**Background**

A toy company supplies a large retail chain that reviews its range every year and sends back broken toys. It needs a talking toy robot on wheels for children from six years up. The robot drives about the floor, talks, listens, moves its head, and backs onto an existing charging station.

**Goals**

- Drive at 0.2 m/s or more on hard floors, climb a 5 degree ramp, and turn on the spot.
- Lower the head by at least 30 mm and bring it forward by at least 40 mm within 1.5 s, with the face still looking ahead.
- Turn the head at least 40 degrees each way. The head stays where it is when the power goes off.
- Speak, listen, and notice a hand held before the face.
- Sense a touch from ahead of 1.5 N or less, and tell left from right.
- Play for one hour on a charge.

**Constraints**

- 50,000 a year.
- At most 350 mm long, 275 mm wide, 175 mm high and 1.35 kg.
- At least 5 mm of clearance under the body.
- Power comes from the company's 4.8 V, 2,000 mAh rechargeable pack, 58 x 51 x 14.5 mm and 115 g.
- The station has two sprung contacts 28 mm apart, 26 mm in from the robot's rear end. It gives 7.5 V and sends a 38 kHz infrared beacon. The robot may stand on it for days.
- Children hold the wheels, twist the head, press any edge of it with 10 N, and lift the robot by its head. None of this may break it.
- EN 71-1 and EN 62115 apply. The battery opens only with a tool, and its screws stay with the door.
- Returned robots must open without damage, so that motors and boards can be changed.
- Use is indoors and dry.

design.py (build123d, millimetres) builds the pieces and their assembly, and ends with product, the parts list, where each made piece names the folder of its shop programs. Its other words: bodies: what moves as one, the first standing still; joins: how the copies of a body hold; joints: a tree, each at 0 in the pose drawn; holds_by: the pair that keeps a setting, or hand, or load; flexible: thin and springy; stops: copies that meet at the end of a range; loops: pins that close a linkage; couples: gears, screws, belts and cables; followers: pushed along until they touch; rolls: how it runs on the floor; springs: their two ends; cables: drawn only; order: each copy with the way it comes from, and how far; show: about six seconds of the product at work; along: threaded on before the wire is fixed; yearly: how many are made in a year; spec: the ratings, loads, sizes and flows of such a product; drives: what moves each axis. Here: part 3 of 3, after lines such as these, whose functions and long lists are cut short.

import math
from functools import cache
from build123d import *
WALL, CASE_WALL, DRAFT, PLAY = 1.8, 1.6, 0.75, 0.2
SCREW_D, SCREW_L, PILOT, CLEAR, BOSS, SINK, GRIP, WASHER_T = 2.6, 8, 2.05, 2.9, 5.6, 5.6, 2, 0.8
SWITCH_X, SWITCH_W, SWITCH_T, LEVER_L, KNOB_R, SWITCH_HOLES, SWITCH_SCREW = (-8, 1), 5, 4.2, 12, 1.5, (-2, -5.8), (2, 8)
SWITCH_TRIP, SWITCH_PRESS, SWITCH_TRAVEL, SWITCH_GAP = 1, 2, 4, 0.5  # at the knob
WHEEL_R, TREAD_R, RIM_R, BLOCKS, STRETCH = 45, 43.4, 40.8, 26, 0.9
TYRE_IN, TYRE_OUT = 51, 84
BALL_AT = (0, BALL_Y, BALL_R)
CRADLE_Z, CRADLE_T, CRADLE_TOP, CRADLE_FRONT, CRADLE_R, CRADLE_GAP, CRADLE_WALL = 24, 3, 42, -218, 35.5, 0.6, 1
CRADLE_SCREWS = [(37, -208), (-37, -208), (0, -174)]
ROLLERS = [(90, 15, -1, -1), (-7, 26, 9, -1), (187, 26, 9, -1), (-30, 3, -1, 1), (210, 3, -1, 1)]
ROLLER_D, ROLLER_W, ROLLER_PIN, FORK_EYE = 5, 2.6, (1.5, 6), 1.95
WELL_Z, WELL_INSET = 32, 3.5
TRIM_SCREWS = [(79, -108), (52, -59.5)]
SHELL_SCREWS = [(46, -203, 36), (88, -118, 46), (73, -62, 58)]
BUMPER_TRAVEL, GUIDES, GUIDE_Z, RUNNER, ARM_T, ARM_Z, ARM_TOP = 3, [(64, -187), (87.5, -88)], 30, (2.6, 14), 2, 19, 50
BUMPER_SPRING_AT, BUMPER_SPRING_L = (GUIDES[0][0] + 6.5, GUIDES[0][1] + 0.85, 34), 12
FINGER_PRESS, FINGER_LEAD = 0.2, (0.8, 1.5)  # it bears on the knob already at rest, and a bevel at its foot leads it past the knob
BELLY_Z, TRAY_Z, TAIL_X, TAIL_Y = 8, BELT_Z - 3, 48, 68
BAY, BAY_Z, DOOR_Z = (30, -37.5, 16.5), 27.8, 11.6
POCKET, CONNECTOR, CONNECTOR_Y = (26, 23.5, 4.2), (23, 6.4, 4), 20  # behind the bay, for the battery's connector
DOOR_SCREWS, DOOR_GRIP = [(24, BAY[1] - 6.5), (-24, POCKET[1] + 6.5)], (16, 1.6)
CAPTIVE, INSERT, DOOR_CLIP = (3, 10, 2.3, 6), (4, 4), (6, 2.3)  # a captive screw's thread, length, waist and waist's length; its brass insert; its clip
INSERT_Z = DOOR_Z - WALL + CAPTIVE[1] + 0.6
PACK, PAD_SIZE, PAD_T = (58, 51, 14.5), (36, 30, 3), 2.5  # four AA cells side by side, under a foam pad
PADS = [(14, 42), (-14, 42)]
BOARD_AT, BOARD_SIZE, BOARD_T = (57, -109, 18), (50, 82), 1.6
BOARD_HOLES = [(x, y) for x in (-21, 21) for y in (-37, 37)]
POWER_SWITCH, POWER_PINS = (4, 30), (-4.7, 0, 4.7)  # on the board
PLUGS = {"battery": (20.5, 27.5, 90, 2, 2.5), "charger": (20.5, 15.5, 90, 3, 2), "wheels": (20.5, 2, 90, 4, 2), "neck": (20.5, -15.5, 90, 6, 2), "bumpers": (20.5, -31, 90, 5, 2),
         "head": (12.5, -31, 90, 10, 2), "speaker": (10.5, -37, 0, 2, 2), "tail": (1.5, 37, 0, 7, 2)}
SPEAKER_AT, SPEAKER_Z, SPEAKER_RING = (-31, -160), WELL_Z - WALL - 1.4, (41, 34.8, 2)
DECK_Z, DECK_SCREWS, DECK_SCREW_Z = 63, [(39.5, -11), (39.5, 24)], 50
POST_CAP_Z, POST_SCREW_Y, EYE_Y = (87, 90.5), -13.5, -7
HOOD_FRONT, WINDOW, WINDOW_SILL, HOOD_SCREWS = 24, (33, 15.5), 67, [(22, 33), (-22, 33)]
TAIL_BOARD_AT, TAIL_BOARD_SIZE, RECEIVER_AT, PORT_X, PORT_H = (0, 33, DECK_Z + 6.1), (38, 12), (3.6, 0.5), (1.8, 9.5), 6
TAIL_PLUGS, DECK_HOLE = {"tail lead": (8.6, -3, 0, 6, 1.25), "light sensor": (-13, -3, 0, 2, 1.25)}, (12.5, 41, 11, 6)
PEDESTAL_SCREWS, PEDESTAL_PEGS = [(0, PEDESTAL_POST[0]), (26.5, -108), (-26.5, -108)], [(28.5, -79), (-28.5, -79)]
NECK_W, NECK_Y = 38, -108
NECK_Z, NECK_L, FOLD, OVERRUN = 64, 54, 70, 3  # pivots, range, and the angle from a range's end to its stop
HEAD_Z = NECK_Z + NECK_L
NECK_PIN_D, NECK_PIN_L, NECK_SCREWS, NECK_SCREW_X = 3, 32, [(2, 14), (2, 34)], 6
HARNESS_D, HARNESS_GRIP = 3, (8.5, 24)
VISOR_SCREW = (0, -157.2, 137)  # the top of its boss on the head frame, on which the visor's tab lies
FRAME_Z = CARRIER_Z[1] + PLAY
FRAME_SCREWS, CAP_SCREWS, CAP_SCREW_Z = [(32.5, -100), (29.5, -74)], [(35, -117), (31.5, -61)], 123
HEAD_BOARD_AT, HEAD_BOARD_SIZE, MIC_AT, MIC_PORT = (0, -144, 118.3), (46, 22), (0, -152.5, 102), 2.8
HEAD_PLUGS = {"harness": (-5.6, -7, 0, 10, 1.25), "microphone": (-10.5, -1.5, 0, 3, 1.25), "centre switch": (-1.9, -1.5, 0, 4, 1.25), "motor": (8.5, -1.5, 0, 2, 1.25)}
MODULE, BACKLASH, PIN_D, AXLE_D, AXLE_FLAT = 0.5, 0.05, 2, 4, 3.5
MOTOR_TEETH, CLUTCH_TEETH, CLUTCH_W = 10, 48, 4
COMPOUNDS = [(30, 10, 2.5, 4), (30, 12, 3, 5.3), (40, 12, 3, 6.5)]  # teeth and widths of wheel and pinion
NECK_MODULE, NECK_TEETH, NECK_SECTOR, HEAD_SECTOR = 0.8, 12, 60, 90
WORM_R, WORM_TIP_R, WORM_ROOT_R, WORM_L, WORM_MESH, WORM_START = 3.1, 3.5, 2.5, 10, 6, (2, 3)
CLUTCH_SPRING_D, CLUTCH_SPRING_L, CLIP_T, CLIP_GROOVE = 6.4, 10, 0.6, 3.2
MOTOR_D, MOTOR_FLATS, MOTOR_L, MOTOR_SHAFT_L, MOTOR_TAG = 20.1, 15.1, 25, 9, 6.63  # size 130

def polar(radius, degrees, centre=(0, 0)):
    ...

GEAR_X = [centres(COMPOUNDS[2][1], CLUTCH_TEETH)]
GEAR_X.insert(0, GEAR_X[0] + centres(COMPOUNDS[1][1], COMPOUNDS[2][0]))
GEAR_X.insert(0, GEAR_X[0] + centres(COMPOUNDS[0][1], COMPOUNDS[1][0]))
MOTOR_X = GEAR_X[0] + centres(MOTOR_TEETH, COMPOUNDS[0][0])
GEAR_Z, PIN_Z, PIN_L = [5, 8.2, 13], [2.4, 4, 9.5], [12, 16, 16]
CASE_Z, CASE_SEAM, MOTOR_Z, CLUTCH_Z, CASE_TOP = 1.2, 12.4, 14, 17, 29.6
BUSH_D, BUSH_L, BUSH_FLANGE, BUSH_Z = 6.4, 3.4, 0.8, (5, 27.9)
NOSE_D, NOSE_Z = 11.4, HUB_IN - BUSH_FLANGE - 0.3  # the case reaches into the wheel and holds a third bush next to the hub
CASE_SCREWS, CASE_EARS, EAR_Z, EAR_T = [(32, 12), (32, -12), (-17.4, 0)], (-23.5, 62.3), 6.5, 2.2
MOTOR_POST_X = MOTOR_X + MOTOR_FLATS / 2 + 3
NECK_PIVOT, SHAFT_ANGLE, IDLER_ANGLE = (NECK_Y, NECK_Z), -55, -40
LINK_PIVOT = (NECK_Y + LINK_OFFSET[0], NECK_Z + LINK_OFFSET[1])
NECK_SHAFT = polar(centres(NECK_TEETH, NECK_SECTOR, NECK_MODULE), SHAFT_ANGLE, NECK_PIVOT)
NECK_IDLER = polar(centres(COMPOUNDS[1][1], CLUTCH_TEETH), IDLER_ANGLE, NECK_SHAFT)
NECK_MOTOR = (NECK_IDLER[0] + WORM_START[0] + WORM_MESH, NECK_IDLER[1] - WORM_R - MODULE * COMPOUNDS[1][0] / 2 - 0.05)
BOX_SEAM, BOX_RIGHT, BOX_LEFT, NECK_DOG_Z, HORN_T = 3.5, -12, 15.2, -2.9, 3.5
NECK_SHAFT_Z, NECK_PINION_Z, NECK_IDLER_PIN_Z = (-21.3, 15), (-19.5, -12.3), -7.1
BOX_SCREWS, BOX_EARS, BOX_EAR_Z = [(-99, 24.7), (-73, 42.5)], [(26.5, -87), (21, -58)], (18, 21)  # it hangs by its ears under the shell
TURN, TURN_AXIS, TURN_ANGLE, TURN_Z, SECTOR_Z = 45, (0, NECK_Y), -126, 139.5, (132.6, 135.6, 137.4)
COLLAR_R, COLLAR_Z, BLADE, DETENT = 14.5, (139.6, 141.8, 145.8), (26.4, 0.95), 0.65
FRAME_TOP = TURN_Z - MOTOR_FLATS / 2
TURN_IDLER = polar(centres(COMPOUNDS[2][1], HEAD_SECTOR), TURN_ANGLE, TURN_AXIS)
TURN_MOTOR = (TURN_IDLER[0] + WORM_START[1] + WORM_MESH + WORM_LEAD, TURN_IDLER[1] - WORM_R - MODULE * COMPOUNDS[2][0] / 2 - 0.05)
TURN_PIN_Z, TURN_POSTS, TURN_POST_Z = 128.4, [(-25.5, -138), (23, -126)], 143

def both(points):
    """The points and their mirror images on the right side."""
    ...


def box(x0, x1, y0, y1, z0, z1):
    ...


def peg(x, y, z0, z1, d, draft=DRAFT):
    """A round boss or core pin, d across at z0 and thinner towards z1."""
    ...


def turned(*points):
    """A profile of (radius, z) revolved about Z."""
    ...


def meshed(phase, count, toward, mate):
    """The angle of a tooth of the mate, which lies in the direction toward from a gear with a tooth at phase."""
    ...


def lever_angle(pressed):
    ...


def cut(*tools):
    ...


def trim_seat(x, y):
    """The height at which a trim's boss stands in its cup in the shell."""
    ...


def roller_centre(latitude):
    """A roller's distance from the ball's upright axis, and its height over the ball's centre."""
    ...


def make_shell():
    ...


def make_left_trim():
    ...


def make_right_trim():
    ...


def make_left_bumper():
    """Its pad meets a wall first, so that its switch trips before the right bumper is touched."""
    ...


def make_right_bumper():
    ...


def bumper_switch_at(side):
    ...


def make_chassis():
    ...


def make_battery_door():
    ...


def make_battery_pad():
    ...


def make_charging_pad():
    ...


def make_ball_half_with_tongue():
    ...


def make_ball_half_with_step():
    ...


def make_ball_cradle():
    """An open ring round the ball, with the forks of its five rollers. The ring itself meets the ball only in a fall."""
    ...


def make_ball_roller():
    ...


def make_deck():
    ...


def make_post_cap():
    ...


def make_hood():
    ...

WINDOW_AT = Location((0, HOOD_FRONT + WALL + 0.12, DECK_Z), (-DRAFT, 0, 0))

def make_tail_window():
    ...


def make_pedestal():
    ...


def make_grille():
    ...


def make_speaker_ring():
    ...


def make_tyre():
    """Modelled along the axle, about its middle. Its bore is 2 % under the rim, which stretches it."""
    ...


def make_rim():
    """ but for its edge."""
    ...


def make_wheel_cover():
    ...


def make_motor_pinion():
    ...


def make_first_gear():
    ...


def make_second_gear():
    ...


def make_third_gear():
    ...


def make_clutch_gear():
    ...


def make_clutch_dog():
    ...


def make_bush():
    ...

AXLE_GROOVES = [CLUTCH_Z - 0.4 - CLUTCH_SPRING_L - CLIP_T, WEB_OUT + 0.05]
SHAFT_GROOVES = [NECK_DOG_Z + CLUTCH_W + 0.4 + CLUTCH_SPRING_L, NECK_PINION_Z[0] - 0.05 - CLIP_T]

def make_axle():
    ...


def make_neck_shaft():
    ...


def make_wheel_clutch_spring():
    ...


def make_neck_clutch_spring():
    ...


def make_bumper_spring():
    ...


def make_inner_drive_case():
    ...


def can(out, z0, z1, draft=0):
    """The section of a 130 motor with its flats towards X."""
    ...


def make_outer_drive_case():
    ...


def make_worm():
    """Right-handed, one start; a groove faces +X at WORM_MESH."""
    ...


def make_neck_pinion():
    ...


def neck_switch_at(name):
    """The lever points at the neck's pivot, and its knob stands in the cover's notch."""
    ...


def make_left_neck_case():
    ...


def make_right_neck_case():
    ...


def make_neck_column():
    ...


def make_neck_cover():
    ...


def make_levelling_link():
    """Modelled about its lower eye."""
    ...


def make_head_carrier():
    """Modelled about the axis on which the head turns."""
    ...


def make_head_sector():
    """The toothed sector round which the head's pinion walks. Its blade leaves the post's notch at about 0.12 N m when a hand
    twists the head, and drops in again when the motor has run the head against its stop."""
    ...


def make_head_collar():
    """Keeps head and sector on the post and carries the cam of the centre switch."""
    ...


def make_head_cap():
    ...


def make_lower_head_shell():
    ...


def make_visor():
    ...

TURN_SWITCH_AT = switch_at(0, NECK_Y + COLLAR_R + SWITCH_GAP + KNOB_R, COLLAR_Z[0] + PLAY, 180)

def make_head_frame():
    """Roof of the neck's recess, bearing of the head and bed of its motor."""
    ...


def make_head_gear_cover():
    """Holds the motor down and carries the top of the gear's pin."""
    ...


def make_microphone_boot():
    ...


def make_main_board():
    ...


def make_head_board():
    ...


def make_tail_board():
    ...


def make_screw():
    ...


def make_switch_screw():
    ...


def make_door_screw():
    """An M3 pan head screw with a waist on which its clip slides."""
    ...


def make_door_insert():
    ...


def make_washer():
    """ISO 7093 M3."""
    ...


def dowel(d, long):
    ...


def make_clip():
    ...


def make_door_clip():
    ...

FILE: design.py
def make_motor():
    with BuildPart() as motor:
        add(Rot(0, 0, 90) * can(0, 0, 5 - MOTOR_L))
        fillet(motor.edges().group_by(Axis.Z)[-1], 0.9)
        add([Rot(0, 0, 90) * can(-0.5, 5 - MOTOR_L, -MOTOR_L), peg(0, 0, 0, 1.6, 6.1, 0), peg(0, 0, -MOTOR_L, -MOTOR_L - 1.5, 6.1, 0)])
        add([box(x - 0.2, x + 0.2, -1, 1, -MOTOR_L, -MOTOR_L - 3) for x in (-MOTOR_TAG, MOTOR_TAG)])
        cut(peg(0, 0, -2.6, 2, 2.04, 0))
    return motor.part


def make_motor_shaft():
    with BuildPart() as shaft:
        add(peg(0, 0, -2.5, MOTOR_SHAFT_L, 2, 0))
        chamfer(shaft.edges().group_by(Axis.Z)[-1], 0.2)
    return shaft.part


def make_limit_switch():
    """Modelled about the root of its lever; the contacts inside are left out"""
    with BuildPart() as switch:
        add(box(*SWITCH_X, -SWITCH_W / 2, SWITCH_W / 2, 0, SWITCH_T))
        chamfer(switch.edges().filter_by(Axis.Z), 0.4)
        cut(*[peg(x, 0, 0, SWITCH_T, 2.1, 0) for x in SWITCH_HOLES], peg(0, 0, 0.55, SWITCH_T - 0.55, 1.5, 0), box(0, 2, -0.6, 0.6, 0.55, SWITCH_T - 0.55))
    return switch.part


SWITCH_TAGS = [(SWITCH_X[0] - 2.5, y, SWITCH_T / 2) for y in (-1.2, 1.2)]


def make_limit_tags():
    with BuildPart() as tags:
        add([box(x, SWITCH_X[0], y - 0.15, y + 0.15, z - 0.8, z + 0.8) for x, y, z in SWITCH_TAGS])
    return tags.part


def make_switch_lever():
    low, high = 0.6, SWITCH_T - 0.6
    with BuildPart() as lever:
        add([peg(0, 0, low, high, 1.4, 0), box(0, LEVER_L, -0.15, 0.15, low, high), peg(LEVER_L, 0, low, high, 2 * KNOB_R, 0)])
    return lever.part


def make_power_switch():
    with BuildPart() as switch:
        add([box(-6.35, 6.35, -3.45, 3.45, 0, 8), *[box(x - 0.6, x + 0.6, -0.2, 0.2, -3.2, 0) for x in POWER_PINS]])
        cut(box(-4.1, 4.1, -1.6, 1.6, 7, 9))
    return switch.part


def make_power_lever():
    with BuildPart() as lever:
        add(box(-4, 0, -1.5, 1.5, 7.05, 12))
    return lever.part


def make_speaker_basket():
    with BuildPart() as basket:
        add(turned((0, -3), (16.3, -3), (16.6, -0.7), (20, -0.7), (20, -1.2), (17.1, -1.2), (16.7, -3.5), (8.5, -3.5), (8.5, -5.5), (0, -5.5)))
        fillet(basket.edges().group_by(Axis.Z)[0], 0.5)
        cut(*[peg(*polar(12.4, 60 * k), -4, -2, 3.5, 0) for k in range(6)])
    return basket.part


def make_speaker_cone():
    with BuildPart() as cone:
        with BuildSketch(Plane.XZ):
            with BuildLine():
                for up in (0, 0.25):
                    Line((17.38, up - 0.7), (16.6, up - 0.7))
                    ThreePointArc((16.6, up - 0.7), (15.2, up - 0.42), (13.8, up - 0.7))
                    Line((13.8, up - 0.7), (6.12, up - 2.4))
                    ThreePointArc((6.12, up - 2.4), (3.06, up - 1.237), (0, up - 0.87))
                Line((17.38, -0.7), (17.38, -0.45))
                Line((0, -0.87), (0, -0.62))
            make_face()
        revolve(axis=Axis.Z)
    return cone.part


def make_speaker_gasket():
    with BuildPart() as gasket:
        add(turned((17.4, 0), (20, 0), (20, -0.7), (17.4, -0.7)))
    return gasket.part


def make_speaker_tags():
    with BuildPart() as tags:
        add([box(-3.23, 3.23, -16, -8.8, -4.1, -3.5), *[peg(x, -12.4, -4.1, -4.3, 2.72, 0) for x in (-1.7, 1.7)]])
    return tags.part


def make_microphone():
    with BuildPart() as microphone:
        add([peg(0, 0, 0, 2.7, 6, 0), *[peg(x, 0, 0, -0.2, 1.3, 0) for x in (-1.27, 1.27)]])
        cut(peg(0, 0, 2.2, 2.7, 0.8, 0))
    return microphone.part


def make_light_sensor():
    with BuildPart() as sensor:
        add(peg(0, 0, 0, 5.2, 3.04, 0))
        fillet(sensor.edges().group_by(Axis.Z)[-1], 1.4)
        add([peg(0, 0, 0, 1, 3.8, 0), *[box(x - 0.25, x + 0.25, -0.25, 0.25, -3, 0) for x in (-1.25, 1.25)]])
    return sensor.part


def make_battery_connector():
    long, wide, thick = CONNECTOR
    with BuildPart() as connector:
        add([box(-long / 2, 3, -wide / 2, wide / 2, 0, thick), box(3, long / 2, 0.6 - wide / 2, wide / 2 - 0.6, 0.6, thick - 0.6)])
    return connector.part


def make_battery_pack():
    wide, long, thick = PACK
    with BuildPart() as pack:
        with BuildSketch(Plane.XZ):
            SlotOverall(wide, thick)
        extrude(amount=long / 2, both=True)
    return pack.part


# Where the units stand
SIDES = {"left": 1, "right": -1}
UNITS = [Plane((0, 0, WHEEL_R), x_dir=(0, 1, 0), z_dir=(side, 0, 0)).location for side in SIDES.values()]
GEARBOX = Plane.YZ.location
BALL_PLACE = Plane(BALL_AT, z_dir=(2, -2, 1)).location
CONNECTOR_PLACE = Pos(0, CONNECTOR_Y, DOOR_Z)
SPEAKER_PLACE = Location((*SPEAKER_AT, SPEAKER_Z), 90)
HEAD_BOARD_PLACE = Plane(HEAD_BOARD_AT, x_dir=(1, 0, 0), z_dir=(0, -1, 0)).location
TAIL_BOARD_PLACE = Plane(TAIL_BOARD_AT, x_dir=(-1, 0, 0), z_dir=(0, 1, 0)).location
LIGHT_SENSOR_PLACE = Pos(0, EYE_Y, POST_CAP_Z[0] + 0.6)
ROLLER_PLACES = [Location(BALL_AT, azimuth) * Plane.XZ.location * Pos(*roller_centre(latitude)) for azimuth, latitude, *_ in ROLLERS]


def upright(x, y, z, angle=0):
    return Location((x, y, z), angle)


def flipped(x, y, z, angle=0):
    return Location((x, y, z), angle) * Rot(180, 0, 0)


# Each gear's teeth stand in the gaps of the next
PHASES = [meshed(0, CLUTCH_TEETH, 0, COMPOUNDS[2][1])]
for wheel, pinion in ((COMPOUNDS[2][0], COMPOUNDS[1][1]), (COMPOUNDS[1][0], COMPOUNDS[0][1]), (COMPOUNDS[0][0], MOTOR_TEETH)):
    PHASES.insert(0, meshed(PHASES[0], wheel, 0, pinion))
NECK_PHASE = meshed(-90, COMPOUNDS[1][1], IDLER_ANGLE + 180, CLUTCH_TEETH)

GEARS = [[unit * upright(x, 0, z, phase) for unit in UNITS] for x, z, phase in zip(GEAR_X, GEAR_Z, PHASES[1:])]
GEARS[1].append(GEARBOX * flipped(*NECK_IDLER, BOX_SEAM + COMPOUNDS[1][2] / 2, -90))
GEARS[2].append(flipped(*TURN_IDLER, TURN_Z + COMPOUNDS[2][2] / 2, -90))
CLUTCHES = [unit * Pos(0, 0, CLUTCH_Z) for unit in UNITS] + [GEARBOX * flipped(*NECK_SHAFT, NECK_DOG_Z + CLUTCH_W, NECK_PHASE)]
WORM_AXES = [GEARBOX * Plane((*NECK_MOTOR, BOX_SEAM), x_dir=(0, 1, 0), z_dir=(-1, 0, 0)).location, Plane((*TURN_MOTOR, TURN_Z), x_dir=(0, 1, 0), z_dir=(-1, 0, 0)).location]
MOTORS = [unit * flipped(MOTOR_X, 0, MOTOR_Z, 90) for unit in UNITS] + [WORM_AXES[0] * Rot(0, 0, 90), WORM_AXES[1]]
NECK_PINS = [(y, z + rise) for y, z in (NECK_PIVOT, LINK_PIVOT) for rise in (0, NECK_L)]
SPRING_SEATS = [Plane(at, z_dir=(0, 1, 0)).location for at in both([BUMPER_SPRING_AT])]
POWER_PLACE = flipped(BOARD_AT[0] + POWER_SWITCH[0], BOARD_AT[1] + POWER_SWITCH[1], BOARD_AT[2])
# Name: place, the side to which its lever is pressed, how far as drawn, the body that carries it, and the piece that presses it
SWITCHES = {"left bumper switch": (bumper_switch_at(1), 1, FINGER_PRESS, "body", "Left bumper-1"), "right bumper switch": (bumper_switch_at(-1), -1, FINGER_PRESS, "body", "Right bumper-1"),
            "neck up switch": (GEARBOX * neck_switch_at("up"), 1, SWITCH_PRESS, "body", "Neck cover-1"), "neck down switch": (GEARBOX * neck_switch_at("down"), -1, 0, "body", "Neck cover-1"),
            "centre switch": (TURN_SWITCH_AT, -1, SWITCH_TRIP, "head", "Head collar-1")}

if __name__ == "__main__":
    screw, washer, clip, bush, motor, motor_shaft, worm = make_screw(), make_washer(), make_clip(), make_bush(), make_motor(), make_motor_shaft(), make_worm()
    first_gear, second_gear, third_gear, clutch_gear, clutch_dog = make_first_gear(), make_second_gear(), make_third_gear(), make_clutch_gear(), make_clutch_dog()
    inner_case, outer_case, motor_pinion, axle, rim, tyre, wheel_cover = make_inner_drive_case(), make_outer_drive_case(), make_motor_pinion(), make_axle(), make_rim(), make_tyre(), make_wheel_cover()
    short_pin, long_pin, neck_pin = dowel(PIN_D, PIN_L[0]), dowel(PIN_D, PIN_L[1]), dowel(NECK_PIN_D, NECK_PIN_L)
    wheel_spring, bumper_spring, charging_pad = make_wheel_clutch_spring(), make_bumper_spring(), make_charging_pad()
    limit_switch, limit_tags, switch_lever, switch_screw = make_limit_switch(), make_limit_tags(), make_switch_lever(), make_switch_screw()
    ball_roller, roller_pin, door_screw, door_clip, door_insert = make_ball_roller(), dowel(*ROLLER_PIN), make_door_screw(), make_door_clip(), make_door_insert()
    assembly = Compound(children=[
        Location() * make_chassis(),  # Chassis-1
        Location() * make_shell(),  # Shell-1
        Location() * make_left_trim(),  # Left trim-1
        Location() * make_right_trim(),  # Right trim-1
        Location() * make_left_bumper(),  # Left bumper-1
        Location() * make_right_bumper(),  # Right bumper-1
        Location() * make_pedestal(),  # Pedestal-1
        Pos(0, 0, WELL_Z) * make_grille(),  # Grille-1
        Location() * make_deck(),  # Deck-1
        Location() * make_post_cap(),  # Post cap-1
        Location() * make_hood(),  # Hood-1
        WINDOW_AT * make_tail_window(),  # Tail window-1
        Location() * make_battery_door(),  # Battery door-1
        Pos(0, (BAY[1] + BAY[2]) / 2, DOOR_Z + PACK[2] / 2) * make_battery_pack(),  # Battery pack-1
        Pos(0, (BAY[1] + BAY[2]) / 2, BAY_Z - PAD_T) * make_battery_pad(),  # Battery pad-1
        CONNECTOR_PLACE * make_battery_connector(),  # Battery connector-1
        *[Pos(x, y, BELLY_Z) * charging_pad for x, y in PADS],  # Charging pad
        BALL_PLACE * make_ball_half_with_tongue(),  # Ball half with tongue-1
        BALL_PLACE * Rot(180, 0, 0) * make_ball_half_with_step(),  # Ball half with step-1
        Pos(BALL_AT) * make_ball_cradle(),  # Ball cradle-1
        *[place * ball_roller for place in ROLLER_PLACES],  # Ball roller
        *[place * Pos(0, 0, -ROLLER_PIN[1] / 2) * roller_pin for place in ROLLER_PLACES],  # Roller pin
        Pos(BOARD_AT) * make_main_board(),  # Main board-1
        POWER_PLACE * make_power_switch(),  # Power switch-1
        POWER_PLACE * make_power_lever(),  # Power lever-1
        SPEAKER_PLACE * make_speaker_basket(),  # Speaker basket-1
        SPEAKER_PLACE * make_speaker_cone(),  # Speaker cone-1
        SPEAKER_PLACE * make_speaker_gasket(),  # Speaker gasket-1
        SPEAKER_PLACE * make_speaker_tags(),  # Speaker tags-1
        SPEAKER_PLACE * make_speaker_ring(),  # Speaker ring-1
        LIGHT_SENSOR_PLACE * make_light_sensor(),  # Light sensor-1
        TAIL_BOARD_PLACE * make_tail_board(),  # Tail board-1
        *[place * bumper_spring for place in SPRING_SEATS],  # Bumper spring
        *[place * limit_switch for place, *_ in SWITCHES.values()],  # Limit switch
        *[place * limit_tags for place, *_ in SWITCHES.values()],  # Switch tags
        *[place * Rot(0, 0, way * lever_angle(pressed)) * switch_lever for place, way, pressed, *_ in SWITCHES.values()],  # Switch lever
        *[place * Pos(SWITCH_HOLES[1], 0, SWITCH_T) * switch_screw for place, *_ in SWITCHES.values()],  # Switch screw
        *[unit * inner_case for unit in UNITS],  # Inner drive case
        *[unit * outer_case for unit in UNITS],  # Outer drive case
        *[place * motor for place in MOTORS],  # Motor
        *[place * motor_shaft for place in MOTORS],  # Motor shaft
        *[unit * upright(MOTOR_X, 0, MOTOR_Z - MOTOR_SHAFT_L, PHASES[0]) * motor_pinion for unit in UNITS],  # Motor pinion
        *[place * Pos(0, 0, start) * worm for place, start in zip(WORM_AXES, WORM_START)],  # Worm
        *[place * first_gear for place in GEARS[0]],  # First gear
        *[place * second_gear for place in GEARS[1]],  # Second gear
        *[place * third_gear for place in GEARS[2]],  # Third gear
        *[unit * Pos(GEAR_X[0], 0, PIN_Z[0]) * short_pin for unit in UNITS],  # Short gear pin
        *[unit * Pos(x, 0, z) * long_pin for unit in UNITS for x, z in zip(GEAR_X[1:], PIN_Z[1:])],  # Long gear pin
        *[place * long_pin for place in (GEARBOX * Pos(*NECK_IDLER, NECK_IDLER_PIN_Z), Pos(*TURN_IDLER, TURN_PIN_Z))],  # Worm wheel pin
        *[place * clutch_gear for place in CLUTCHES],  # Clutch gear
        *[place * Pos(0, 0, CLUTCH_W) * clutch_dog for place in CLUTCHES],  # Clutch dog
        *[unit * Pos(0, 0, AXLE_GROOVES[0] + CLIP_T) * wheel_spring for unit in UNITS],  # Wheel clutch spring
        *[unit * place * bush for unit in UNITS for place in (upright(0, 0, BUSH_Z[0]), flipped(0, 0, BUSH_Z[1]), upright(0, 0, NOSE_Z))],  # Bush
        *[unit * axle for unit in UNITS],  # Axle
        *[unit * Pos(0, 0, z) * clip for unit in UNITS for z in AXLE_GROOVES],  # Axle clip
        *[unit * rim for unit in UNITS],  # Rim
        *[unit * Pos(0, 0, (TYRE_IN + TYRE_OUT) / 2) * tyre for unit in UNITS],  # Tyre
        *[unit * wheel_cover for unit in UNITS],  # Wheel cover
        GEARBOX * make_left_neck_case(),  # Left neck case-1
        GEARBOX * make_right_neck_case(),  # Right neck case-1
        GEARBOX * upright(*NECK_SHAFT, 0, SHAFT_ANGLE + 180) * make_neck_shaft(),  # Neck shaft-1
        GEARBOX * upright(*NECK_SHAFT, NECK_PINION_Z[0], SHAFT_ANGLE + 180) * make_neck_pinion(),  # Neck pinion-1
        GEARBOX * Pos(*NECK_SHAFT, SHAFT_GROOVES[0] - CLUTCH_SPRING_L) * make_neck_clutch_spring(),  # Neck clutch spring-1
        *[GEARBOX * Pos(*NECK_SHAFT, z) * clip for z in SHAFT_GROOVES],  # Neck clip
        GEARBOX * Pos(*NECK_PIVOT) * make_neck_column(),  # Neck column-1
        GEARBOX * Pos(*NECK_PIVOT) * make_neck_cover(),  # Neck cover-1
        GEARBOX * Pos(*LINK_PIVOT) * make_levelling_link(),  # Levelling link-1
        *[GEARBOX * Pos(y, z, -NECK_PIN_L / 2) * neck_pin for y, z in NECK_PINS],  # Neck pin
        Pos(*TURN_AXIS) * make_head_carrier(),  # Head carrier-1
        Pos(*TURN_AXIS) * make_head_sector(),  # Head sector-1
        Pos(*TURN_AXIS) * make_head_collar(),  # Head collar-1
        Location() * make_head_frame(),  # Head frame-1
        Location() * make_head_gear_cover(),  # Head gear cover-1
        Location() * make_lower_head_shell(),  # Lower head shell-1
        Location() * make_head_cap(),  # Head cap-1
        Location() * make_visor(),  # Visor-1
        HEAD_BOARD_PLACE * make_head_board(),  # Head board-1
        Pos(MIC_AT) * make_microphone_boot(),  # Microphone boot-1
        flipped(*MIC_AT[:2], MIC_AT[2] + 3.7) * make_microphone(),  # Microphone-1
        *[unit * Pos(x, y, CASE_SEAM + 1 + GRIP) * screw for unit in UNITS for x, y in CASE_SCREWS],  # Drive case screw
        *[unit * Pos(MOTOR_POST_X, 0, MOTOR_Z + MOTOR_L) * washer for unit in UNITS],  # Motor washer
        *[unit * Pos(MOTOR_POST_X, 0, MOTOR_Z + MOTOR_L + WASHER_T) * screw for unit in UNITS],  # Motor screw
        *[Pos(side * EAR_Z, y, WHEEL_R + EAR_T / 2) * screw for side in SIDES.values() for y in CASE_EARS],  # Drive ear screw
        *[GEARBOX * Pos(y, z, BOX_SEAM + 1 + GRIP) * screw for y, z in BOX_SCREWS],  # Neck case screw
        *[flipped(x, y, BOX_EAR_Z[0]) * screw for x, y in both(BOX_EARS)],  # Neck ear screw
        *[GEARBOX * flipped(NECK_Y + y, NECK_Z + z, NECK_SCREW_X - GRIP) * screw for y, z in NECK_SCREWS],  # Neck screw
        Pos(*TURN_AXIS, COLLAR_Z[1]) * screw,  # Collar screw-1
        Pos(VISOR_SCREW) * Pos(0, 0, GRIP) * screw,  # Visor screw-1
        *[Pos(x, y, FRAME_TOP) * screw for x, y in both(FRAME_SCREWS)],  # Frame screw
        *[Pos(x, y, TURN_POST_Z + GRIP) * screw for x, y in TURN_POSTS],  # Gear cover screw
        *[flipped(x, y, CAP_SCREW_Z - GRIP) * screw for x, y in both(CAP_SCREWS)],  # Head screw
        *[flipped(x, y, z - GRIP) * screw for x, y, z in both(SHELL_SCREWS)],  # Shell screw

        *[flipped(x, y, trim_seat(x, y) - GRIP) * screw for x, y in both(TRIM_SCREWS)],  # Trim screw
        *[flipped(x, y, WELL_Z - WALL) * screw for x, y in PEDESTAL_SCREWS],  # Pedestal screw
        *[flipped(x, y, DECK_SCREW_Z - GRIP) * screw for x, y in both(DECK_SCREWS)],  # Deck screw
        *[flipped(x, y, DECK_Z - WALL) * screw for x, y in HOOD_SCREWS],  # Hood screw
        Pos(0, POST_SCREW_Y, POST_CAP_Z[0] - 1.5 + GRIP) * screw,  # Post screw-1
        *[Pos(x, y, CRADLE_Z + CRADLE_T) * screw for x, y in CRADLE_SCREWS],  # Cradle screw
        *[Pos(BOARD_AT) * Pos(x, y, BOARD_T) * screw for x, y in BOARD_HOLES],  # Board screw
        *[flipped(x, y, DOOR_Z - WALL) * door_screw for x, y in DOOR_SCREWS],  # Door screw
        *[Pos(x, y, DOOR_Z) * door_clip for x, y in DOOR_SCREWS],  # Door clip
        *[Pos(x, y, INSERT_Z) * door_insert for x, y in DOOR_SCREWS],  # Door insert
    ])


UP, DOWN, LEFT, RIGHT, FRONT, BACK = [0, 0, 1], [0, 0, -1], [1, 0, 0], [-1, 0, 0], [0, -1, 0], [0, 1, 0]


def spot(place, *point):
    """A point of a placed piece, in the robot's frame."""
    return [round(v, 3) for v in (place * Pos(*point or (0, 0, 0))).position]


def heading(place, *way):
    return [round(b - a, 3) for a, b in zip(spot(place), spot(place, *way))]


def copies(name, last, first=1):
    return [f"{name}-{k}" for k in range(first, last + 1)]


def put(what, way=None, travel=20):
    return {"put": [what] if isinstance(what, str) else what} | ({"from": way, "travel": travel} if way else {})


def group(name, *steps):
    return {"group": name, "steps": list(steps)}


def hinge(name, on, at, axis, **more):
    return {"name": name, "type": "hinge", "on": on, "moves": name, "at": list(at), "axis": axis, **more}


def couple(follows, drive, ratio, *between):
    return {"follows": follows, "drive": drive, "ratio": ratio, "between": list(between)}


def made(material, finish, *names):
    return {name: {"folder": name.lower().replace(" ", "_"), "material": material, "finish": finish} for name in names}


def motor_steps(name, n, gear):
    return group(name, put([f"Motor-{n}", f"Motor shaft-{n}"]), put(gear, heading(MOTORS[n - 1], 0, 0, 1), 12))


def drive_steps(name, n):
    """Builds one drive unit aside."""
    out, back = [SIDES[name], 0, 0], [-SIDES[name], 0, 0]
    return [group(f"{name} axle", put(f"Axle-{n}"), put(f"Clutch dog-{n}", back, 30), put(f"Clutch gear-{n}", back, 25), put(f"Wheel clutch spring-{n}", back), put(f"Axle clip-{2 * n - 1}", FRONT, 8)),
            motor_steps(f"{name} motor", n, f"Motor pinion-{n}"),
            group(f"{name} outer case", put(f"Outer drive case-{n}"), put(f"Bush-{3 * n - 1}", back, 25), put(f"Bush-{3 * n}", out), put(f"@{name} motor", out, 40), put(f"Motor washer-{n}", out), put(f"Motor screw-{n}", out)),
            group(f"{name} drive", put(f"Inner drive case-{n}"), put(f"Bush-{3 * n - 2}", out), put([f"Short gear pin-{n}", *copies("Long gear pin", 2 * n, 2 * n - 1)], out),
                  put(f"First gear-{n}", out, 30), put(f"Second gear-{n}", out, 30), put(f"Third gear-{n}", out, 30), put(f"@{name} axle", out, 30), put(f"@{name} outer case", out, 75),
                  put(copies("Drive case screw", 3 * n, 3 * n - 2), out, 35)),
            group(f"{name} wheel", put(f"Rim-{n}"), put(f"Tyre-{n}", out, 40))]


def wheel_steps(name, n):
    side = SIDES[name]
    return [put(f"@{name} drive", UP, 40), put(copies("Drive ear screw", 2 * n, 2 * n - 1), UP, 25), put(f"@{name} wheel", [side, 0, 0], 40),
            {"put": [f"Axle clip-{2 * n}"], "path": [[0, -8, 0], [side * 15, 0, 0]]}, put(f"Wheel cover-{n}", [side, 0, 0], 25)]


def switch_steps(n, way):
    return [put([f"Limit switch-{n}", f"Switch tags-{n}", f"Switch lever-{n}"], way, 30), put(f"Switch screw-{n}", way, 30)]


def cable(d, finish, start, way, end):
    """start and end are a body, a point and the way in which the lead leaves it; way lists a body and a point each."""
    points = [Vector(*start[1])] + [Vector(*point) for _, *point in way] + [Vector(*end[1])]
    between = [[body, point, [round(v, 3) for v in ((here - before).normalized() + (after - here).normalized()).normalized()]] for (body, *point), before, here, after in zip(way, points, points[1:], points[2:])]
    return {"d": d, "finish": finish, "through": [list(start), *between, [end[0], end[1], [-v for v in end[2]]]]}


def on(body, *points):
    return [(body, *point) for point in points]


def socket(name, pin):
    """A pin of a socket on one of the three boards, and the way in which its wire leaves."""
    body, place, plugs = next(board for board in (("body", Pos(BOARD_AT), PLUGS), ("head", HEAD_BOARD_PLACE, HEAD_PLUGS), ("body", TAIL_BOARD_PLACE, TAIL_PLUGS)) if name in board[2])
    x, y, angle, _, pitch = plugs[name]
    return body, spot(place, *polar(pin * pitch, angle, (x, y)), BOARD_T), heading(place, 0, 0, 1)


def leads(plug, place, tags, leave, way, body="body", d=1, pins=(0, 1)):
    """A red and a black wire from the two tags of a part to its socket."""
    return [cable(d, f"{colour} PVC", (body, spot(place, *tag), heading(place, *leave)), on(body, *[(x, y, z + lift) for x, y, z in way]), socket(plug, pin))
            for tag, colour, lift, pin in zip(tags, ("red", "black"), (0, d), pins)]


def over(plug, pin, x=-4, y=0):
    """The point over a socket of the main board where its wires bend down."""
    at = socket(plug, pin + 0.5)[1]
    return (at[0] + x, at[1] + y, 34)


MOTOR_TAGS = [(x, 0, -MOTOR_L - 3) for x in (-MOTOR_TAG, MOTOR_TAG)]
TAIL_WAY = [(63, -69, 35), (44, -55, 49), (32, -38, 49), (0, -28, 50), (-24, -22, 50), (-32, -14, 56), (-32, 0, 59.5), (-30, 24, 59.5), (-26.5, 36, 59), (-19, 41, 59), (-12.5, 41.5, 63)]
SCREW_NAMES = ("Drive case", "Motor", "Drive ear", "Neck case", "Neck ear", "Neck", "Collar", "Frame", "Gear cover", "Head", "Shell", "Trim", "Pedestal", "Deck", "Hood", "Post", "Cradle", "Board", "Visor")
WHITE, BLUE, GREY, DARK, NATURAL = "#ece9dc plastic", "#28509b plastic", "#6d696a plastic", "#3a3a3c plastic", "#f2f0e8 plastic"
MOTOR_NAME = "small brushed DC motor 130, 6 V, 12500 rpm"
SWITCH_NAME = "leaf switch 9 x 5 x 4.2 with lever 12, closes at 1 mm of 4 mm travel, 0.2 N, 0.1 A"
SPEAKER_NAME = "small loudspeaker 40 x 5.5, 8 ohm, 1 W"
SLIDE_NAME = "slide switch SPDT, 12.7 x 6.9, 4 mm travel, lever 4"
TRAIN = ("rotor", "first gear", "second gear", "third gear", "wheel")
TRAIN_PIECES = ("Motor pinion", "First gear", "Second gear", "Third gear", "Clutch gear")
TRAIN_TEETH = list(zip([MOTOR_TEETH] + [row[1] for row in COMPOUNDS], [row[0] for row in COMPOUNDS] + [CLUTCH_TEETH]))
NUMBERED = [(name, side, n) for n, (name, side) in enumerate(SIDES.items(), 1)]

product = {
    "name": "Talking wheeled toy robot",
    "yearly": 50000,
    "pieces": {
        **made("ABS", WHITE, "Shell", "Pedestal", "Deck", "Post cap", "Neck column", "Neck cover", "Lower head shell", "Head cap"),
        **made("ABS", BLUE, "Left bumper", "Right bumper"),
        **made("ABS", "#141f78 plastic", "Ball half with tongue", "Ball half with step"),
        **made("ABS", "#c4c4c8 paint", "Left trim", "Right trim"),
        **made("ABS", GREY, "Hood", "Wheel cover", "Rim"),
        **made("ABS", DARK, "Chassis", "Battery door", "Inner drive case", "Outer drive case", "Head frame", "Head gear cover", "Ball cradle"),
        **made("PC", "#2c0a0e plastic", "Visor", "Tail window"),
        **made("acetal (POM)", NATURAL, "Left neck case", "Right neck case", "Motor pinion", "First gear", "Second gear", "Third gear", "Clutch gear", "Clutch dog", "Bush", "Neck pinion", "Levelling link", "Head carrier", "Head sector", "Head collar"),
        **made("acetal (POM)", DARK, "Ball roller"),
        **made("TPE", "#e8601a rubber", "Tyre"),
        **made("silicone", "black rubber", "Microphone boot"),
        **made("foam", "black foam", "Battery pad", "Speaker ring"),
        **made("steel DC01", "#8f8c84 paint", "Grille"),
        **made("cold-heading steel C10C", "zinc steel", "Axle", "Neck shaft"),
        **made("brass C260", "nickel", "Charging pad"),
        **made("brass C360", "brass", "Worm"),
        **made("spring steel", "steel", "Wheel clutch spring", "Neck clutch spring", "Bumper spring"),
        **made("FR4", "green", "Main board", "Head board", "Tail board"),
        **{f"{name} screw": {"bought": f"TAPPING {SCREW_D}x{SCREW_L}"} for name in SCREW_NAMES},
        "Switch screw": {"bought": f"TAPPING {SWITCH_SCREW[0]}x{SWITCH_SCREW[1]}"},
        "Door screw": {"bought": "captive pan head screw M3 x 10, waist 2.3 x 6", "material": "steel", "finish": "zinc steel", "grams": 0.75,
                       "threads": [{"male": True, "d": CAPTIVE[0], "pitch": 0.5, "from": [0, 0, -CAPTIVE[3]], "to": [0, 0, -CAPTIVE[1]]}]},
        "Door clip": {"bought": f"DIN6799 {DOOR_CLIP[1]}", "flexible": True},
        "Door insert": {"bought": f"INSERT M{CAPTIVE[0]}x{INSERT[1]}"},
        "Roller pin": {"bought": f"ISO2338 {ROLLER_PIN[0]}x{ROLLER_PIN[1]}"},
        "Motor washer": {"bought": "washer ISO 7093 M3", "material": "mild steel S235", "finish": "zinc steel", "grams": 0.35},
        **{name: {"bought": f"DIN6799 {CLIP_GROOVE}", "flexible": True} for name in ("Axle clip", "Neck clip")},
        **{name: {"bought": f"ISO2338 {PIN_D}x{long}"} for name, long in zip(("Short gear pin", "Long gear pin", "Worm wheel pin"), PIN_L)},
        "Neck pin": {"bought": f"ISO2338 {NECK_PIN_D}x{NECK_PIN_L}"},
        "Motor": {"bought": MOTOR_NAME, "material": "steel", "finish": "zinc steel", "grams": 16.6},
        "Motor shaft": {"bought": MOTOR_NAME, "material": "steel", "finish": "steel", "grams": 0.27},
        "Limit switch": {"bought": SWITCH_NAME, "material": "pbt", "finish": "black plastic", "grams": 0.25},
        "Switch tags": {"bought": SWITCH_NAME, "material": "brass", "finish": "silver-plated", "grams": 0.02},
        "Switch lever": {"bought": SWITCH_NAME, "material": "phosphor bronze with a plastic knob", "finish": "bronze", "grams": 0.07},
        "Power switch": {"bought": SLIDE_NAME, "material": "steel", "finish": "zinc steel", "grams": 1.54},
        "Power lever": {"bought": SLIDE_NAME, "material": "PA6", "finish": "black plastic", "grams": 0.3},
        "Speaker basket": {"bought": SPEAKER_NAME, "material": "zinc steel", "finish": "zinc steel", "grams": 10.3},
        "Speaker cone": {"bought": SPEAKER_NAME, "material": "paper or polyester film", "finish": "black", "grams": 0.32, "flexible": True},
        "Speaker gasket": {"bought": SPEAKER_NAME, "material": "grey board", "finish": "grey", "grams": 0.18},
        "Speaker tags": {"bought": SPEAKER_NAME, "material": "epoxy board with solder pads", "finish": "green", "grams": 0.074},
        "Microphone": {"bought": "electret microphone capsule 6 x 2.7", "material": "aluminium", "finish": "aluminium", "grams": 0.2},
        "Light sensor": {"bought": "phototransistor 3 mm", "material": "epoxy", "finish": "black plastic", "grams": 0.15},
        "Battery pack": {"bought": "NiMH battery pack 4.8 V 2000 mAh, four AA cells side by side, with resettable fuse and lead", "material": "steel", "finish": "green plastic", "grams": 115},
        "Battery connector": {"bought": "keyed wire-to-wire plug and socket, 2 poles, 2.5 mm pitch, 3 A", "material": "PA6", "finish": "red plastic", "grams": 0.6},
    },
    # The clutch gears are listed with their shafts and the head sector with its post, though they slip on them under overload
    "bodies": {
        "body": ["Chassis-1"],
        **{f"{name} wheel": [f"{piece}-{n}" for piece in ("Axle", "Clutch gear", "Clutch dog", "Wheel clutch spring", "Rim", "Tyre", "Wheel cover")] + copies("Axle clip", 2 * n, 2 * n - 1) for name, _, n in NUMBERED},
        **{f"{name} {stage}": [f"{piece}-{n}"] + [f"Motor shaft-{n}"] * (stage == "rotor") for name, _, n in NUMBERED for stage, piece in zip(TRAIN[:-1], TRAIN_PIECES)},
        **{f"{name} bumper": [f"{name.title()} bumper-1"] for name in SIDES},
        **{f"roller {n}": [f"Ball roller-{n}"] for n in range(1, len(ROLLERS) + 1)},
        "ball": ["Ball half with tongue-1", "Ball half with step-1"],
        "neck": ["Neck column-1", "Neck cover-1", *copies("Neck pin", 2), *copies("Neck screw", 2)],
        "neck shaft": ["Neck shaft-1", "Neck pinion-1", "Clutch gear-3", "Clutch dog-3", "Neck clutch spring-1", *copies("Neck clip", 2)],
        "neck worm wheel": ["Second gear-3"],
        "neck rotor": ["Motor shaft-3", "Worm-1"],
        "link": ["Levelling link-1", *copies("Neck pin", 4, 3)],
        "carrier": ["Head carrier-1", "Head sector-1", "Head collar-1", "Collar screw-1"],
        "head": ["Lower head shell-1", "Head cap-1", "Visor-1", "Head frame-1", "Head gear cover-1", "Head board-1", "Microphone-1", "Microphone boot-1", "Motor-4", "Worm wheel pin-2", "Limit switch-5", "Switch tags-5",
                 "Switch screw-5", "Visor screw-1", *copies("Frame screw", 4), *copies("Gear cover screw", 2), *copies("Head screw", 4)],
        "head worm wheel": ["Third gear-3"],
        "head rotor": ["Motor shaft-4", "Worm-2"],
        "power": ["Power lever-1"],
        **{name: [f"Switch lever-{n}"] for n, name in enumerate(SWITCHES, 1)},
    },
    # The tyres are stretched on keyed rims, the dogs and pads pressed on knurls, the worms bonded with retaining compound, and the ball is welded ultrasonically.
    # The door's inserts are set hot. Bushes, neck pins and roller pins are pressed only to keep them in while the robot is built: clips, dogs, walls, the ball and the bumpers' lips shut them in.
    "joins": [
        *[[f"{a}-{n}", f"{b}-{n}", how] for n in (1, 2) for a, b, how in (("Motor pinion", "Motor shaft", "press"), ("Clutch dog", "Axle", "press"), ("Tyre", "Rim", "press"), ("Wheel cover", "Rim", "snap"))],
        *[[f"Bush-{3 * n - 2 + k}", f"{case} drive case-{n}", "press"] for n in (1, 2) for k, case in enumerate(("Inner", "Outer", "Outer"))],
        *[[f"Worm-{n}", f"Motor shaft-{n + 2}", "glue"] for n in (1, 2)],
        *[[pad, "Chassis-1", "press"] for pad in copies("Charging pad", 2) + copies("Door insert", 2)],
        *[[pin, "Ball cradle-1", "press"] for pin in copies("Roller pin", len(ROLLERS))],
        *[[pin, "Neck column-1" if n < 2 else "Levelling link-1", "press"] for n, pin in enumerate(copies("Neck pin", 4))],
        ["Clutch dog-3", "Neck shaft-1", "press"], ["Grille-1", "Shell-1", "glue"],
        ["Ball half with tongue-1", "Ball half with step-1", "weld"], ["Tail window-1", "Hood-1", "glue"], ["Battery pad-1", "Chassis-1", "glue"],
        ["Speaker ring-1", "Speaker gasket-1", "glue"], ["Power switch-1", "Main board-1", "solder"], ["Light sensor-1", "Post cap-1", "glue"],
        ["Microphone-1", "Microphone boot-1", "press"], ["Microphone boot-1", "Lower head shell-1", "press"],
    ],
    # The controller centres the head before it folds the neck. Moulded stops stand just past the ends of both ranges.
    "joints": [
        *[hinge(f"{name} wheel", "body", (side * (TYRE_IN + TYRE_OUT) / 2, 0, WHEEL_R), LEFT) for name, side, _ in NUMBERED],
        hinge("neck", "body", (0, *NECK_PIVOT), LEFT, range=[0, FOLD]),
        hinge("carrier", "neck", (0, NECK_Y, HEAD_Z), LEFT),
        hinge("link", "body", (0, *LINK_PIVOT), LEFT),
        hinge("head", "carrier", (*TURN_AXIS, FRAME_Z), UP, range=[-TURN, TURN]),
        *[hinge(f"{name} {stage}", "body", (side * z, y, WHEEL_R), LEFT) for name, side, _ in NUMBERED for stage, y, z in zip(TRAIN, [MOTOR_X, *GEAR_X], [MOTOR_Z, *GEAR_Z])],
        hinge("neck shaft", "body", (0, *NECK_SHAFT), LEFT),
        hinge("neck worm wheel", "body", (BOX_SEAM, *NECK_IDLER), LEFT),
        hinge("neck rotor", "body", spot(MOTORS[2]), FRONT),
        hinge("head worm wheel", "head", (*TURN_IDLER, TURN_Z), UP),
        hinge("head rotor", "head", spot(MOTORS[3]), RIGHT),
        *[{"name": f"{name} bumper", "type": "slide", "on": "body", "moves": f"{name} bumper", "at": [side * GUIDES[0][0], GUIDES[0][1], GUIDE_Z - 5], "axis": BACK, "range": [0, BUMPER_TRAVEL]} for name, side, _ in NUMBERED],
        *[hinge(f"roller {n}", "body", spot(place), heading(place, 0, 0, 1)) for n, place in enumerate(ROLLER_PLACES, 1)],
        {"name": "ball", "type": "ball", "on": "body", "moves": "ball", "at": list(BALL_AT), "axis": LEFT},
        {"name": "power", "type": "slide", "on": "body", "moves": "power", "at": spot(POWER_PLACE, 0, 0, 8), "axis": LEFT, "range": [0, 4], "holds_by": ["Power switch-1", "Power lever-1"]},
        *[hinge(name, body, spot(place, 0, 0, SWITCH_T / 2), heading(place, 0, 0, way), range=[round(lever_angle(end) - lever_angle(pressed), 1) for end in (0, SWITCH_TRAVEL)])
          for name, (place, way, pressed, body, _) in SWITCHES.items()],
    ],
    "loops": [{"between": ["link", "carrier"], "at": [0, *NECK_PINS[3]], "axis": LEFT}],
    "stops": [{"joint": f"{name} bumper", "at": at, "between": [f"{name.title()} bumper-1", "Chassis-1"]} for name in SIDES for at in (0, BUMPER_TRAVEL)],
    "couples": [
        *[couple(f"{name} {TRAIN[k]}", f"{name} {TRAIN[k + 1]}", -TRAIN_TEETH[k][1] / TRAIN_TEETH[k][0], f"{TRAIN_PIECES[k]}-{n}", f"{TRAIN_PIECES[k + 1]}-{n}") for name, _, n in NUMBERED for k in (3, 2, 1, 0)],
        couple("neck shaft", "neck", -NECK_SECTOR / NECK_TEETH, "Neck pinion-1", "Neck column-1"),
        couple("neck worm wheel", "neck shaft", -CLUTCH_TEETH / COMPOUNDS[1][1], "Second gear-3", "Clutch gear-3"),
        couple("neck rotor", "neck worm wheel", COMPOUNDS[1][0], "Worm-1", "Second gear-3"),
        couple("head worm wheel", "head", HEAD_SECTOR / COMPOUNDS[2][1], "Third gear-3", "Head sector-1"),
        couple("head rotor", "head worm wheel", COMPOUNDS[2][0], "Worm-2", "Third gear-3"),
    ],
    "followers": [{"joint": name, "between": [f"Switch lever-{n}", cam_piece], "toward": -1} for n, (name, (*_, cam_piece)) in enumerate(SWITCHES.items(), 1)],
    "springs": [{"copy": f"Bumper spring-{n}", "from": [f"{name} bumper", spot(place)], "to": ["body", spot(place, 0, 0, BUMPER_SPRING_L)]} for (name, _, n), place in zip(NUMBERED, SPRING_SEATS)],
    # At 4.8 V a motor runs free at 10,000 rpm and stalls at 2.9 mN m and 0.8 A. It is rated at 0.7 mN m.
    # Wheels 120:1 at 78 %, neck 600:1 and head 300:1 at 30 %; the head is slowed by pulses. The clutches and the sector's blade set the peaks.
    "drives": [
        *[{"joint": f"{name} wheel", "by": [f"Motor-{n}", f"Motor shaft-{n}"], "rated": 0.065, "peak": 0.2, "speed": 350} for name, _, n in NUMBERED],
        {"joint": "neck", "by": ["Motor-3", "Motor shaft-3"], "rated": 0.125, "peak": 0.3, "speed": 60},
        {"joint": "head", "by": ["Motor-4", "Motor shaft-4"], "rated": 0.03, "peak": 0.12, "speed": 60},
    ],
    # The ball rolls every way; only its turn in straight travel is listed
    "rolls": {"along": FRONT, "wheels": [[f"{name} wheel", f"Tyre-{n}"] for name, _, n in NUMBERED] + [["ball.turn", "Ball half with tongue-1", "Ball half with step-1"]]},
    # Rails: VBAT, 4.8 V and 2 A, from the pack through its connector, the resettable fuse F1 and the power switch, which cuts all drives; 3.3 V, 0.25 A, from the regulator U2.
    # The dock's 7.5 V reach the pack from the two pads through D1 and R1, at 0.13 A, until the timer U7, which the dock feeds, ends the charge after 24 hours. The controller reads pack and dock at one divider.
    # Wheel motors: the two bridges of U4 (DRV8833, 1.5 A each), socket "wheels". Neck and head motors: U5, socket "neck" and the head harness. The worms hold neck and head, so there are no brakes.
    # Speaker: amplifier U6. Bumper and neck switches: inputs of U1, sockets "bumpers" and "neck".
    # The tail lead takes 3.3 V and ground to the tail board and serves its two 38 kHz receivers, by which the robot backs onto its dock, the charging lamps and the light sensor in the post.
    # The harness of ten wires takes 3.3 V, ground, the head motor's pair, eyes, infrared lamp and receiver, centre switch and the microphone's screened lead through the neck to the head board.
    "cables": [
        *[cable(1.2, f"{colour} PVC", ("body", [x, (BAY[1] + BAY[2] + PACK[1]) / 2, DOOR_Z + 2], BACK), [], ("body", spot(CONNECTOR_PLACE, -CONNECTOR[0] / 2, y, 2), RIGHT)) for colour, x, y in (("red", -20, -1.25), ("black", -22.5, 1.25))],
        *leads("battery", CONNECTOR_PLACE, [(CONNECTOR[0] / 2, y, 2) for y in (-1.25, 1.25)], LEFT, [(20, 21, 15), (23, 22, 23), (32, 17, 31), (33, -20, 30.5), (41, -53, 34), (62, -70, 37), over("battery", 0, y=2)], d=1.2),
        *leads("charger", Pos(0, 0, 0), [(x, y, BELLY_Z + 6) for x, y in PADS], UP, [(22, 36, 24), (32, 22, 34), (33, -20, 34), (41, -54, 39), (62, -74, 41), over("charger", 0.5, y=2)], pins=(0, 2)),
        *leads("wheels", MOTORS[0], MOTOR_TAGS, (0, -1, -0.2), [(41, 34, 52), (33, 18, 57), (33, -4, 56), (32, -22, 44), (41, -53, 42), (63, -78, 44), over("wheels", 2, y=2)], pins=(2, 3)),
        *leads("wheels", MOTORS[1], MOTOR_TAGS, (0, 1, -0.2), [(-41, 34, 52), (-33, 18, 57), (-33, -4, 56), (-30, -22, 44), (0, -33, 36), (30, -42, 42), (42, -53, 45), (65, -82, 47), over("wheels", 0, y=2)]),
        *[cable(0.8, f"{colour} PVC", socket("tail", pin), on("body", *[(x - 0.9 * (pin // 3), y, z - 0.9 * (pin % 3)) for x, y, z in TAIL_WAY]), socket("tail lead", pin))
          for pin, colour in enumerate(("red", "black", "yellow", "green", "blue", "white"))],
        *leads("light sensor", LIGHT_SENSOR_PLACE, [(x, 0, -3) for x in (-1.25, 1.25)], DOWN, [(0, -7, 74), (1, -9, 63), (9, -17, 59), (26, -18, 58), (31.5, 0, 59.3), (29, 24, 59), (26.5, 36, 58.5), (19, 41, 58.5), (13, 41.5, 62)], d=0.8),
        *leads("neck", MOTORS[2], MOTOR_TAGS, (0, 0, -1), [(12, -42, 26), (32, -48, 26), (46, -62, 25), (58, -100, 27), (68, -112, 33), over("neck", 4)], pins=(4, 5)),
        *leads("speaker", SPEAKER_PLACE, [(x, -12.4, -4.3) for x in (-1.7, 1.7)], (0, -1, -0.5), [(-4, -160, 22), (30, -158, 23), (60, -153, 26), over("speaker", 0, -2, -2)]),
        *leads("bumpers", SWITCHES["right bumper switch"][0], SWITCH_TAGS, (-1, 0, 0), [(-56, -152, 22), (-50, -143, 16), (-30, -134, 16), (0, -142, 18), (30, -152, 20), (60, -142, 26), (69, -142, 33), over("bumpers", 0)], d=0.8),
        *leads("bumpers", SWITCHES["left bumper switch"][0], SWITCH_TAGS, (-1, 0, 0), [(55, -157, 25), (60, -151, 27), (70, -142, 36), over("bumpers", 3)], d=0.8, pins=(3, 4)),
        *leads("neck", SWITCHES["neck up switch"][0], SWITCH_TAGS, (-1, 0, 0), [(18, -72, 35), (21, -72, 28), (32, -77, 26.5), (60, -106, 26.5), (68, -115, 34), over("neck", 2)], d=0.8, pins=(2, 3)),
        *leads("neck", SWITCHES["neck down switch"][0], SWITCH_TAGS, (-1, 0, 0), [(21, -97, 22.5), (32, -101, 24), (60, -112, 26.5), (68, -119, 35), over("neck", 0)], d=0.8),
        cable(HARNESS_D, "black PVC", socket("head", 4.5),
              on("body", (69, -132, 36), (63, -138, 27.5), (48, -134, 25), (39, -108, 24), (35, -80, 23.5), (23, -70, 24), (19.5, -69, 35), (18, -69, 51), (11, -80, 60), (10, -91, 59.5))
              + on("neck", (10, -99, 67), (11, NECK_Y + HARNESS_GRIP[0], NECK_Z + HARNESS_GRIP[1] - 6), (11, NECK_Y + HARNESS_GRIP[0], NECK_Z + HARNESS_GRIP[1] + 5), (5, -99, 106))
              + on("carrier", (0, -102.7, 122), (0, -102.7, 138), (0, -102.7, 143), (2, -102.7, 148)) + on("head", (10, -102, 149.5), (21, -105, 146), (28, -114, 139), (33, -132, 132), (28, -147, 119), (14, -154, 113)), socket("harness", 4.5)),
        *leads("motor", MOTORS[3], MOTOR_TAGS, (0, 0, -1), [(29, -143, 135), (28, -148, 126), (18, -153, 120)], "head", 0.8),
        *leads("centre switch", TURN_SWITCH_AT, SWITCH_TAGS, (-1, 0, 0), [(27, -95, 139), (29.5, -112, 134), (30.5, -124, 133), (34, -135, 128), (27, -149, 123), (8, -154.5, 119)], "head", 0.8, (0, 3)),
        *leads("microphone", flipped(*MIC_AT[:2], MIC_AT[2] + 3.7), [(x, 0, -0.2) for x in (-1.27, 1.27)], (0, 0, -1), [(-5, -154, 111)], "head", 0.6),
    ],
    "order": [
        *[step for name, _, n in NUMBERED for step in drive_steps(name, n)],
        motor_steps("neck motor", 3, "Worm-1"),
        group("neck shaft", put("Neck shaft-1"), put("Clutch dog-3", LEFT, 25), put("Clutch gear-3", LEFT, 25), put("Neck clutch spring-1", LEFT), put("Neck clip-1", FRONT, 8)),
        group("neck", put("Right neck case-1"), put("Worm wheel pin-1", LEFT), put("@neck shaft", LEFT, 35), put("Second gear-3", LEFT), put("@neck motor", LEFT, 25), put("Left neck case-1", LEFT, 25),
              put(copies("Neck case screw", 2), LEFT, 25), put("Neck pinion-1", RIGHT), put("Neck clip-2", FRONT, 8), put("Levelling link-1", RIGHT), put("Neck pin-3", RIGHT, 35), put("Head carrier-1", UP, 30), put("Neck pin-4", RIGHT, 35),
              put("Neck column-1", RIGHT, 45), put(copies("Neck pin", 2), LEFT, 35), put("Neck cover-1", LEFT, 25), put(copies("Neck screw", 2), RIGHT, 35), *switch_steps(3, LEFT), *switch_steps(4, LEFT)),
        group("microphone", put("Microphone boot-1"), put("Microphone-1", UP, 8)),
        group("face", put("Lower head shell-1"), put("@microphone", UP, 45), put("Head board-1", UP, 40), put("Head frame-1", UP), put(copies("Frame screw", 4), UP), *switch_steps(5, UP), put("Worm wheel pin-2", UP)),
        motor_steps("head motor", 4, "Worm-2"),
        # Shell, neck and head are built and tested as one unit, which six screws hold on the chassis.
        # The head board is plugged through the open face before the visor goes in, and the head's screws are driven through the well's floor.
        group("top", put("Shell-1"), put(["Left trim-1", "Right trim-1"], UP, 45), put(copies("Trim screw", 4), DOWN, 45), put("Grille-1", UP, 75), put("Pedestal-1", UP, 75), put(copies("Pedestal screw", 3), DOWN),
              put("@neck", DOWN, 130), put(copies("Neck ear screw", 4), DOWN),
              put("@face", UP, 50), put("Head sector-1", UP), put("Head collar-1", UP), put("Collar screw-1", UP), put("Third gear-3", UP), put("@head motor", UP),
              {"put": ["Visor-1"], "path": [[0, 0, 10], [0, -30, 0]]}, put("Visor screw-1", UP), put("Head gear cover-1", UP), put(copies("Gear cover screw", 2), UP), put("Head cap-1", UP, 35), put(copies("Head screw", 4), DOWN, 115)),
        group("ball", put("Ball half with step-1"), put("Ball half with tongue-1", heading(BALL_PLACE, 0, 0, 1), 10)),
        *[group(f"roller {n}", put(f"Ball roller-{n}"), put(f"Roller pin-{n}", heading(place, 0, 0, 1), 8)) for n, place in enumerate(ROLLER_PLACES, 1)],
        group("cradle", put("Ball cradle-1"), *[put(f"@roller {n}", [0, 0, way], 25) for n, (*_, way) in enumerate(ROLLERS, 1)]),
        group("board", put("Main board-1"), put(["Power switch-1", "Power lever-1"], DOWN, 10)),
        group("hood", put("Hood-1"), {"put": ["Tail window-1"], "path": [[0, 2, 0], [0, 0, -25]]}, put("Tail board-1", DOWN)),
        group("post cap", put("Post cap-1"), put("Light sensor-1", DOWN, 10)),
        group("deck", put("Deck-1"), put("@post cap", UP), put("Post screw-1", UP), put("@hood", UP), put(copies("Hood screw", 2), DOWN)),
        group("door", put("Battery door-1"), put(copies("Door screw", 2), DOWN, 12), put(copies("Door clip", 2), RIGHT, 8)),
        put("Chassis-1"), put(copies("Door insert", 2), UP), put(copies("Charging pad", 2), DOWN, 10), put("Battery pad-1", DOWN, 25),
        put("@ball", UP, 50), put("@cradle", UP, 45), put(copies("Cradle screw", 3), UP, 40),
        put("@board", UP, 50), put(copies("Board screw", 4), UP, 40), put("Battery connector-1", DOWN, 12),
        *[step for name, _, n in NUMBERED for step in wheel_steps(name, n)],
        put([f"Speaker {part}-1" for part in ("basket", "cone", "gasket", "tags")], UP, 30), put("Speaker ring-1", UP),
        *switch_steps(1, UP), *switch_steps(2, UP), put(["Left bumper-1", "Right bumper-1"], UP, 60), put(copies("Bumper spring", 2), UP, 30),
        put("@deck", UP, 50), put(copies("Deck screw", 4), DOWN, 55),
        # The neck's and the head's plugs go in while the top is held over the chassis
        put("@top", UP, 90), put(copies("Shell screw", 6), DOWN, 60),
        put("Battery pack-1", DOWN, 25), put("@door", DOWN, 15),
    ],
    "show": [
        {"move": {"neck": FOLD}, "seconds": 1.2}, {"move": {"neck": 0}, "seconds": 1.2}, {"light": True, "seconds": 0.3},
        {"move": {"head": TURN}, "seconds": 0.8}, {"move": {"head": -TURN}, "seconds": 1.5}, {"move": {"head": 0, "roll": 300}, "seconds": 1.5},
    ],
    "spec": {"grams": 1200, "volts": 4.8, "run_hours": 1},
}
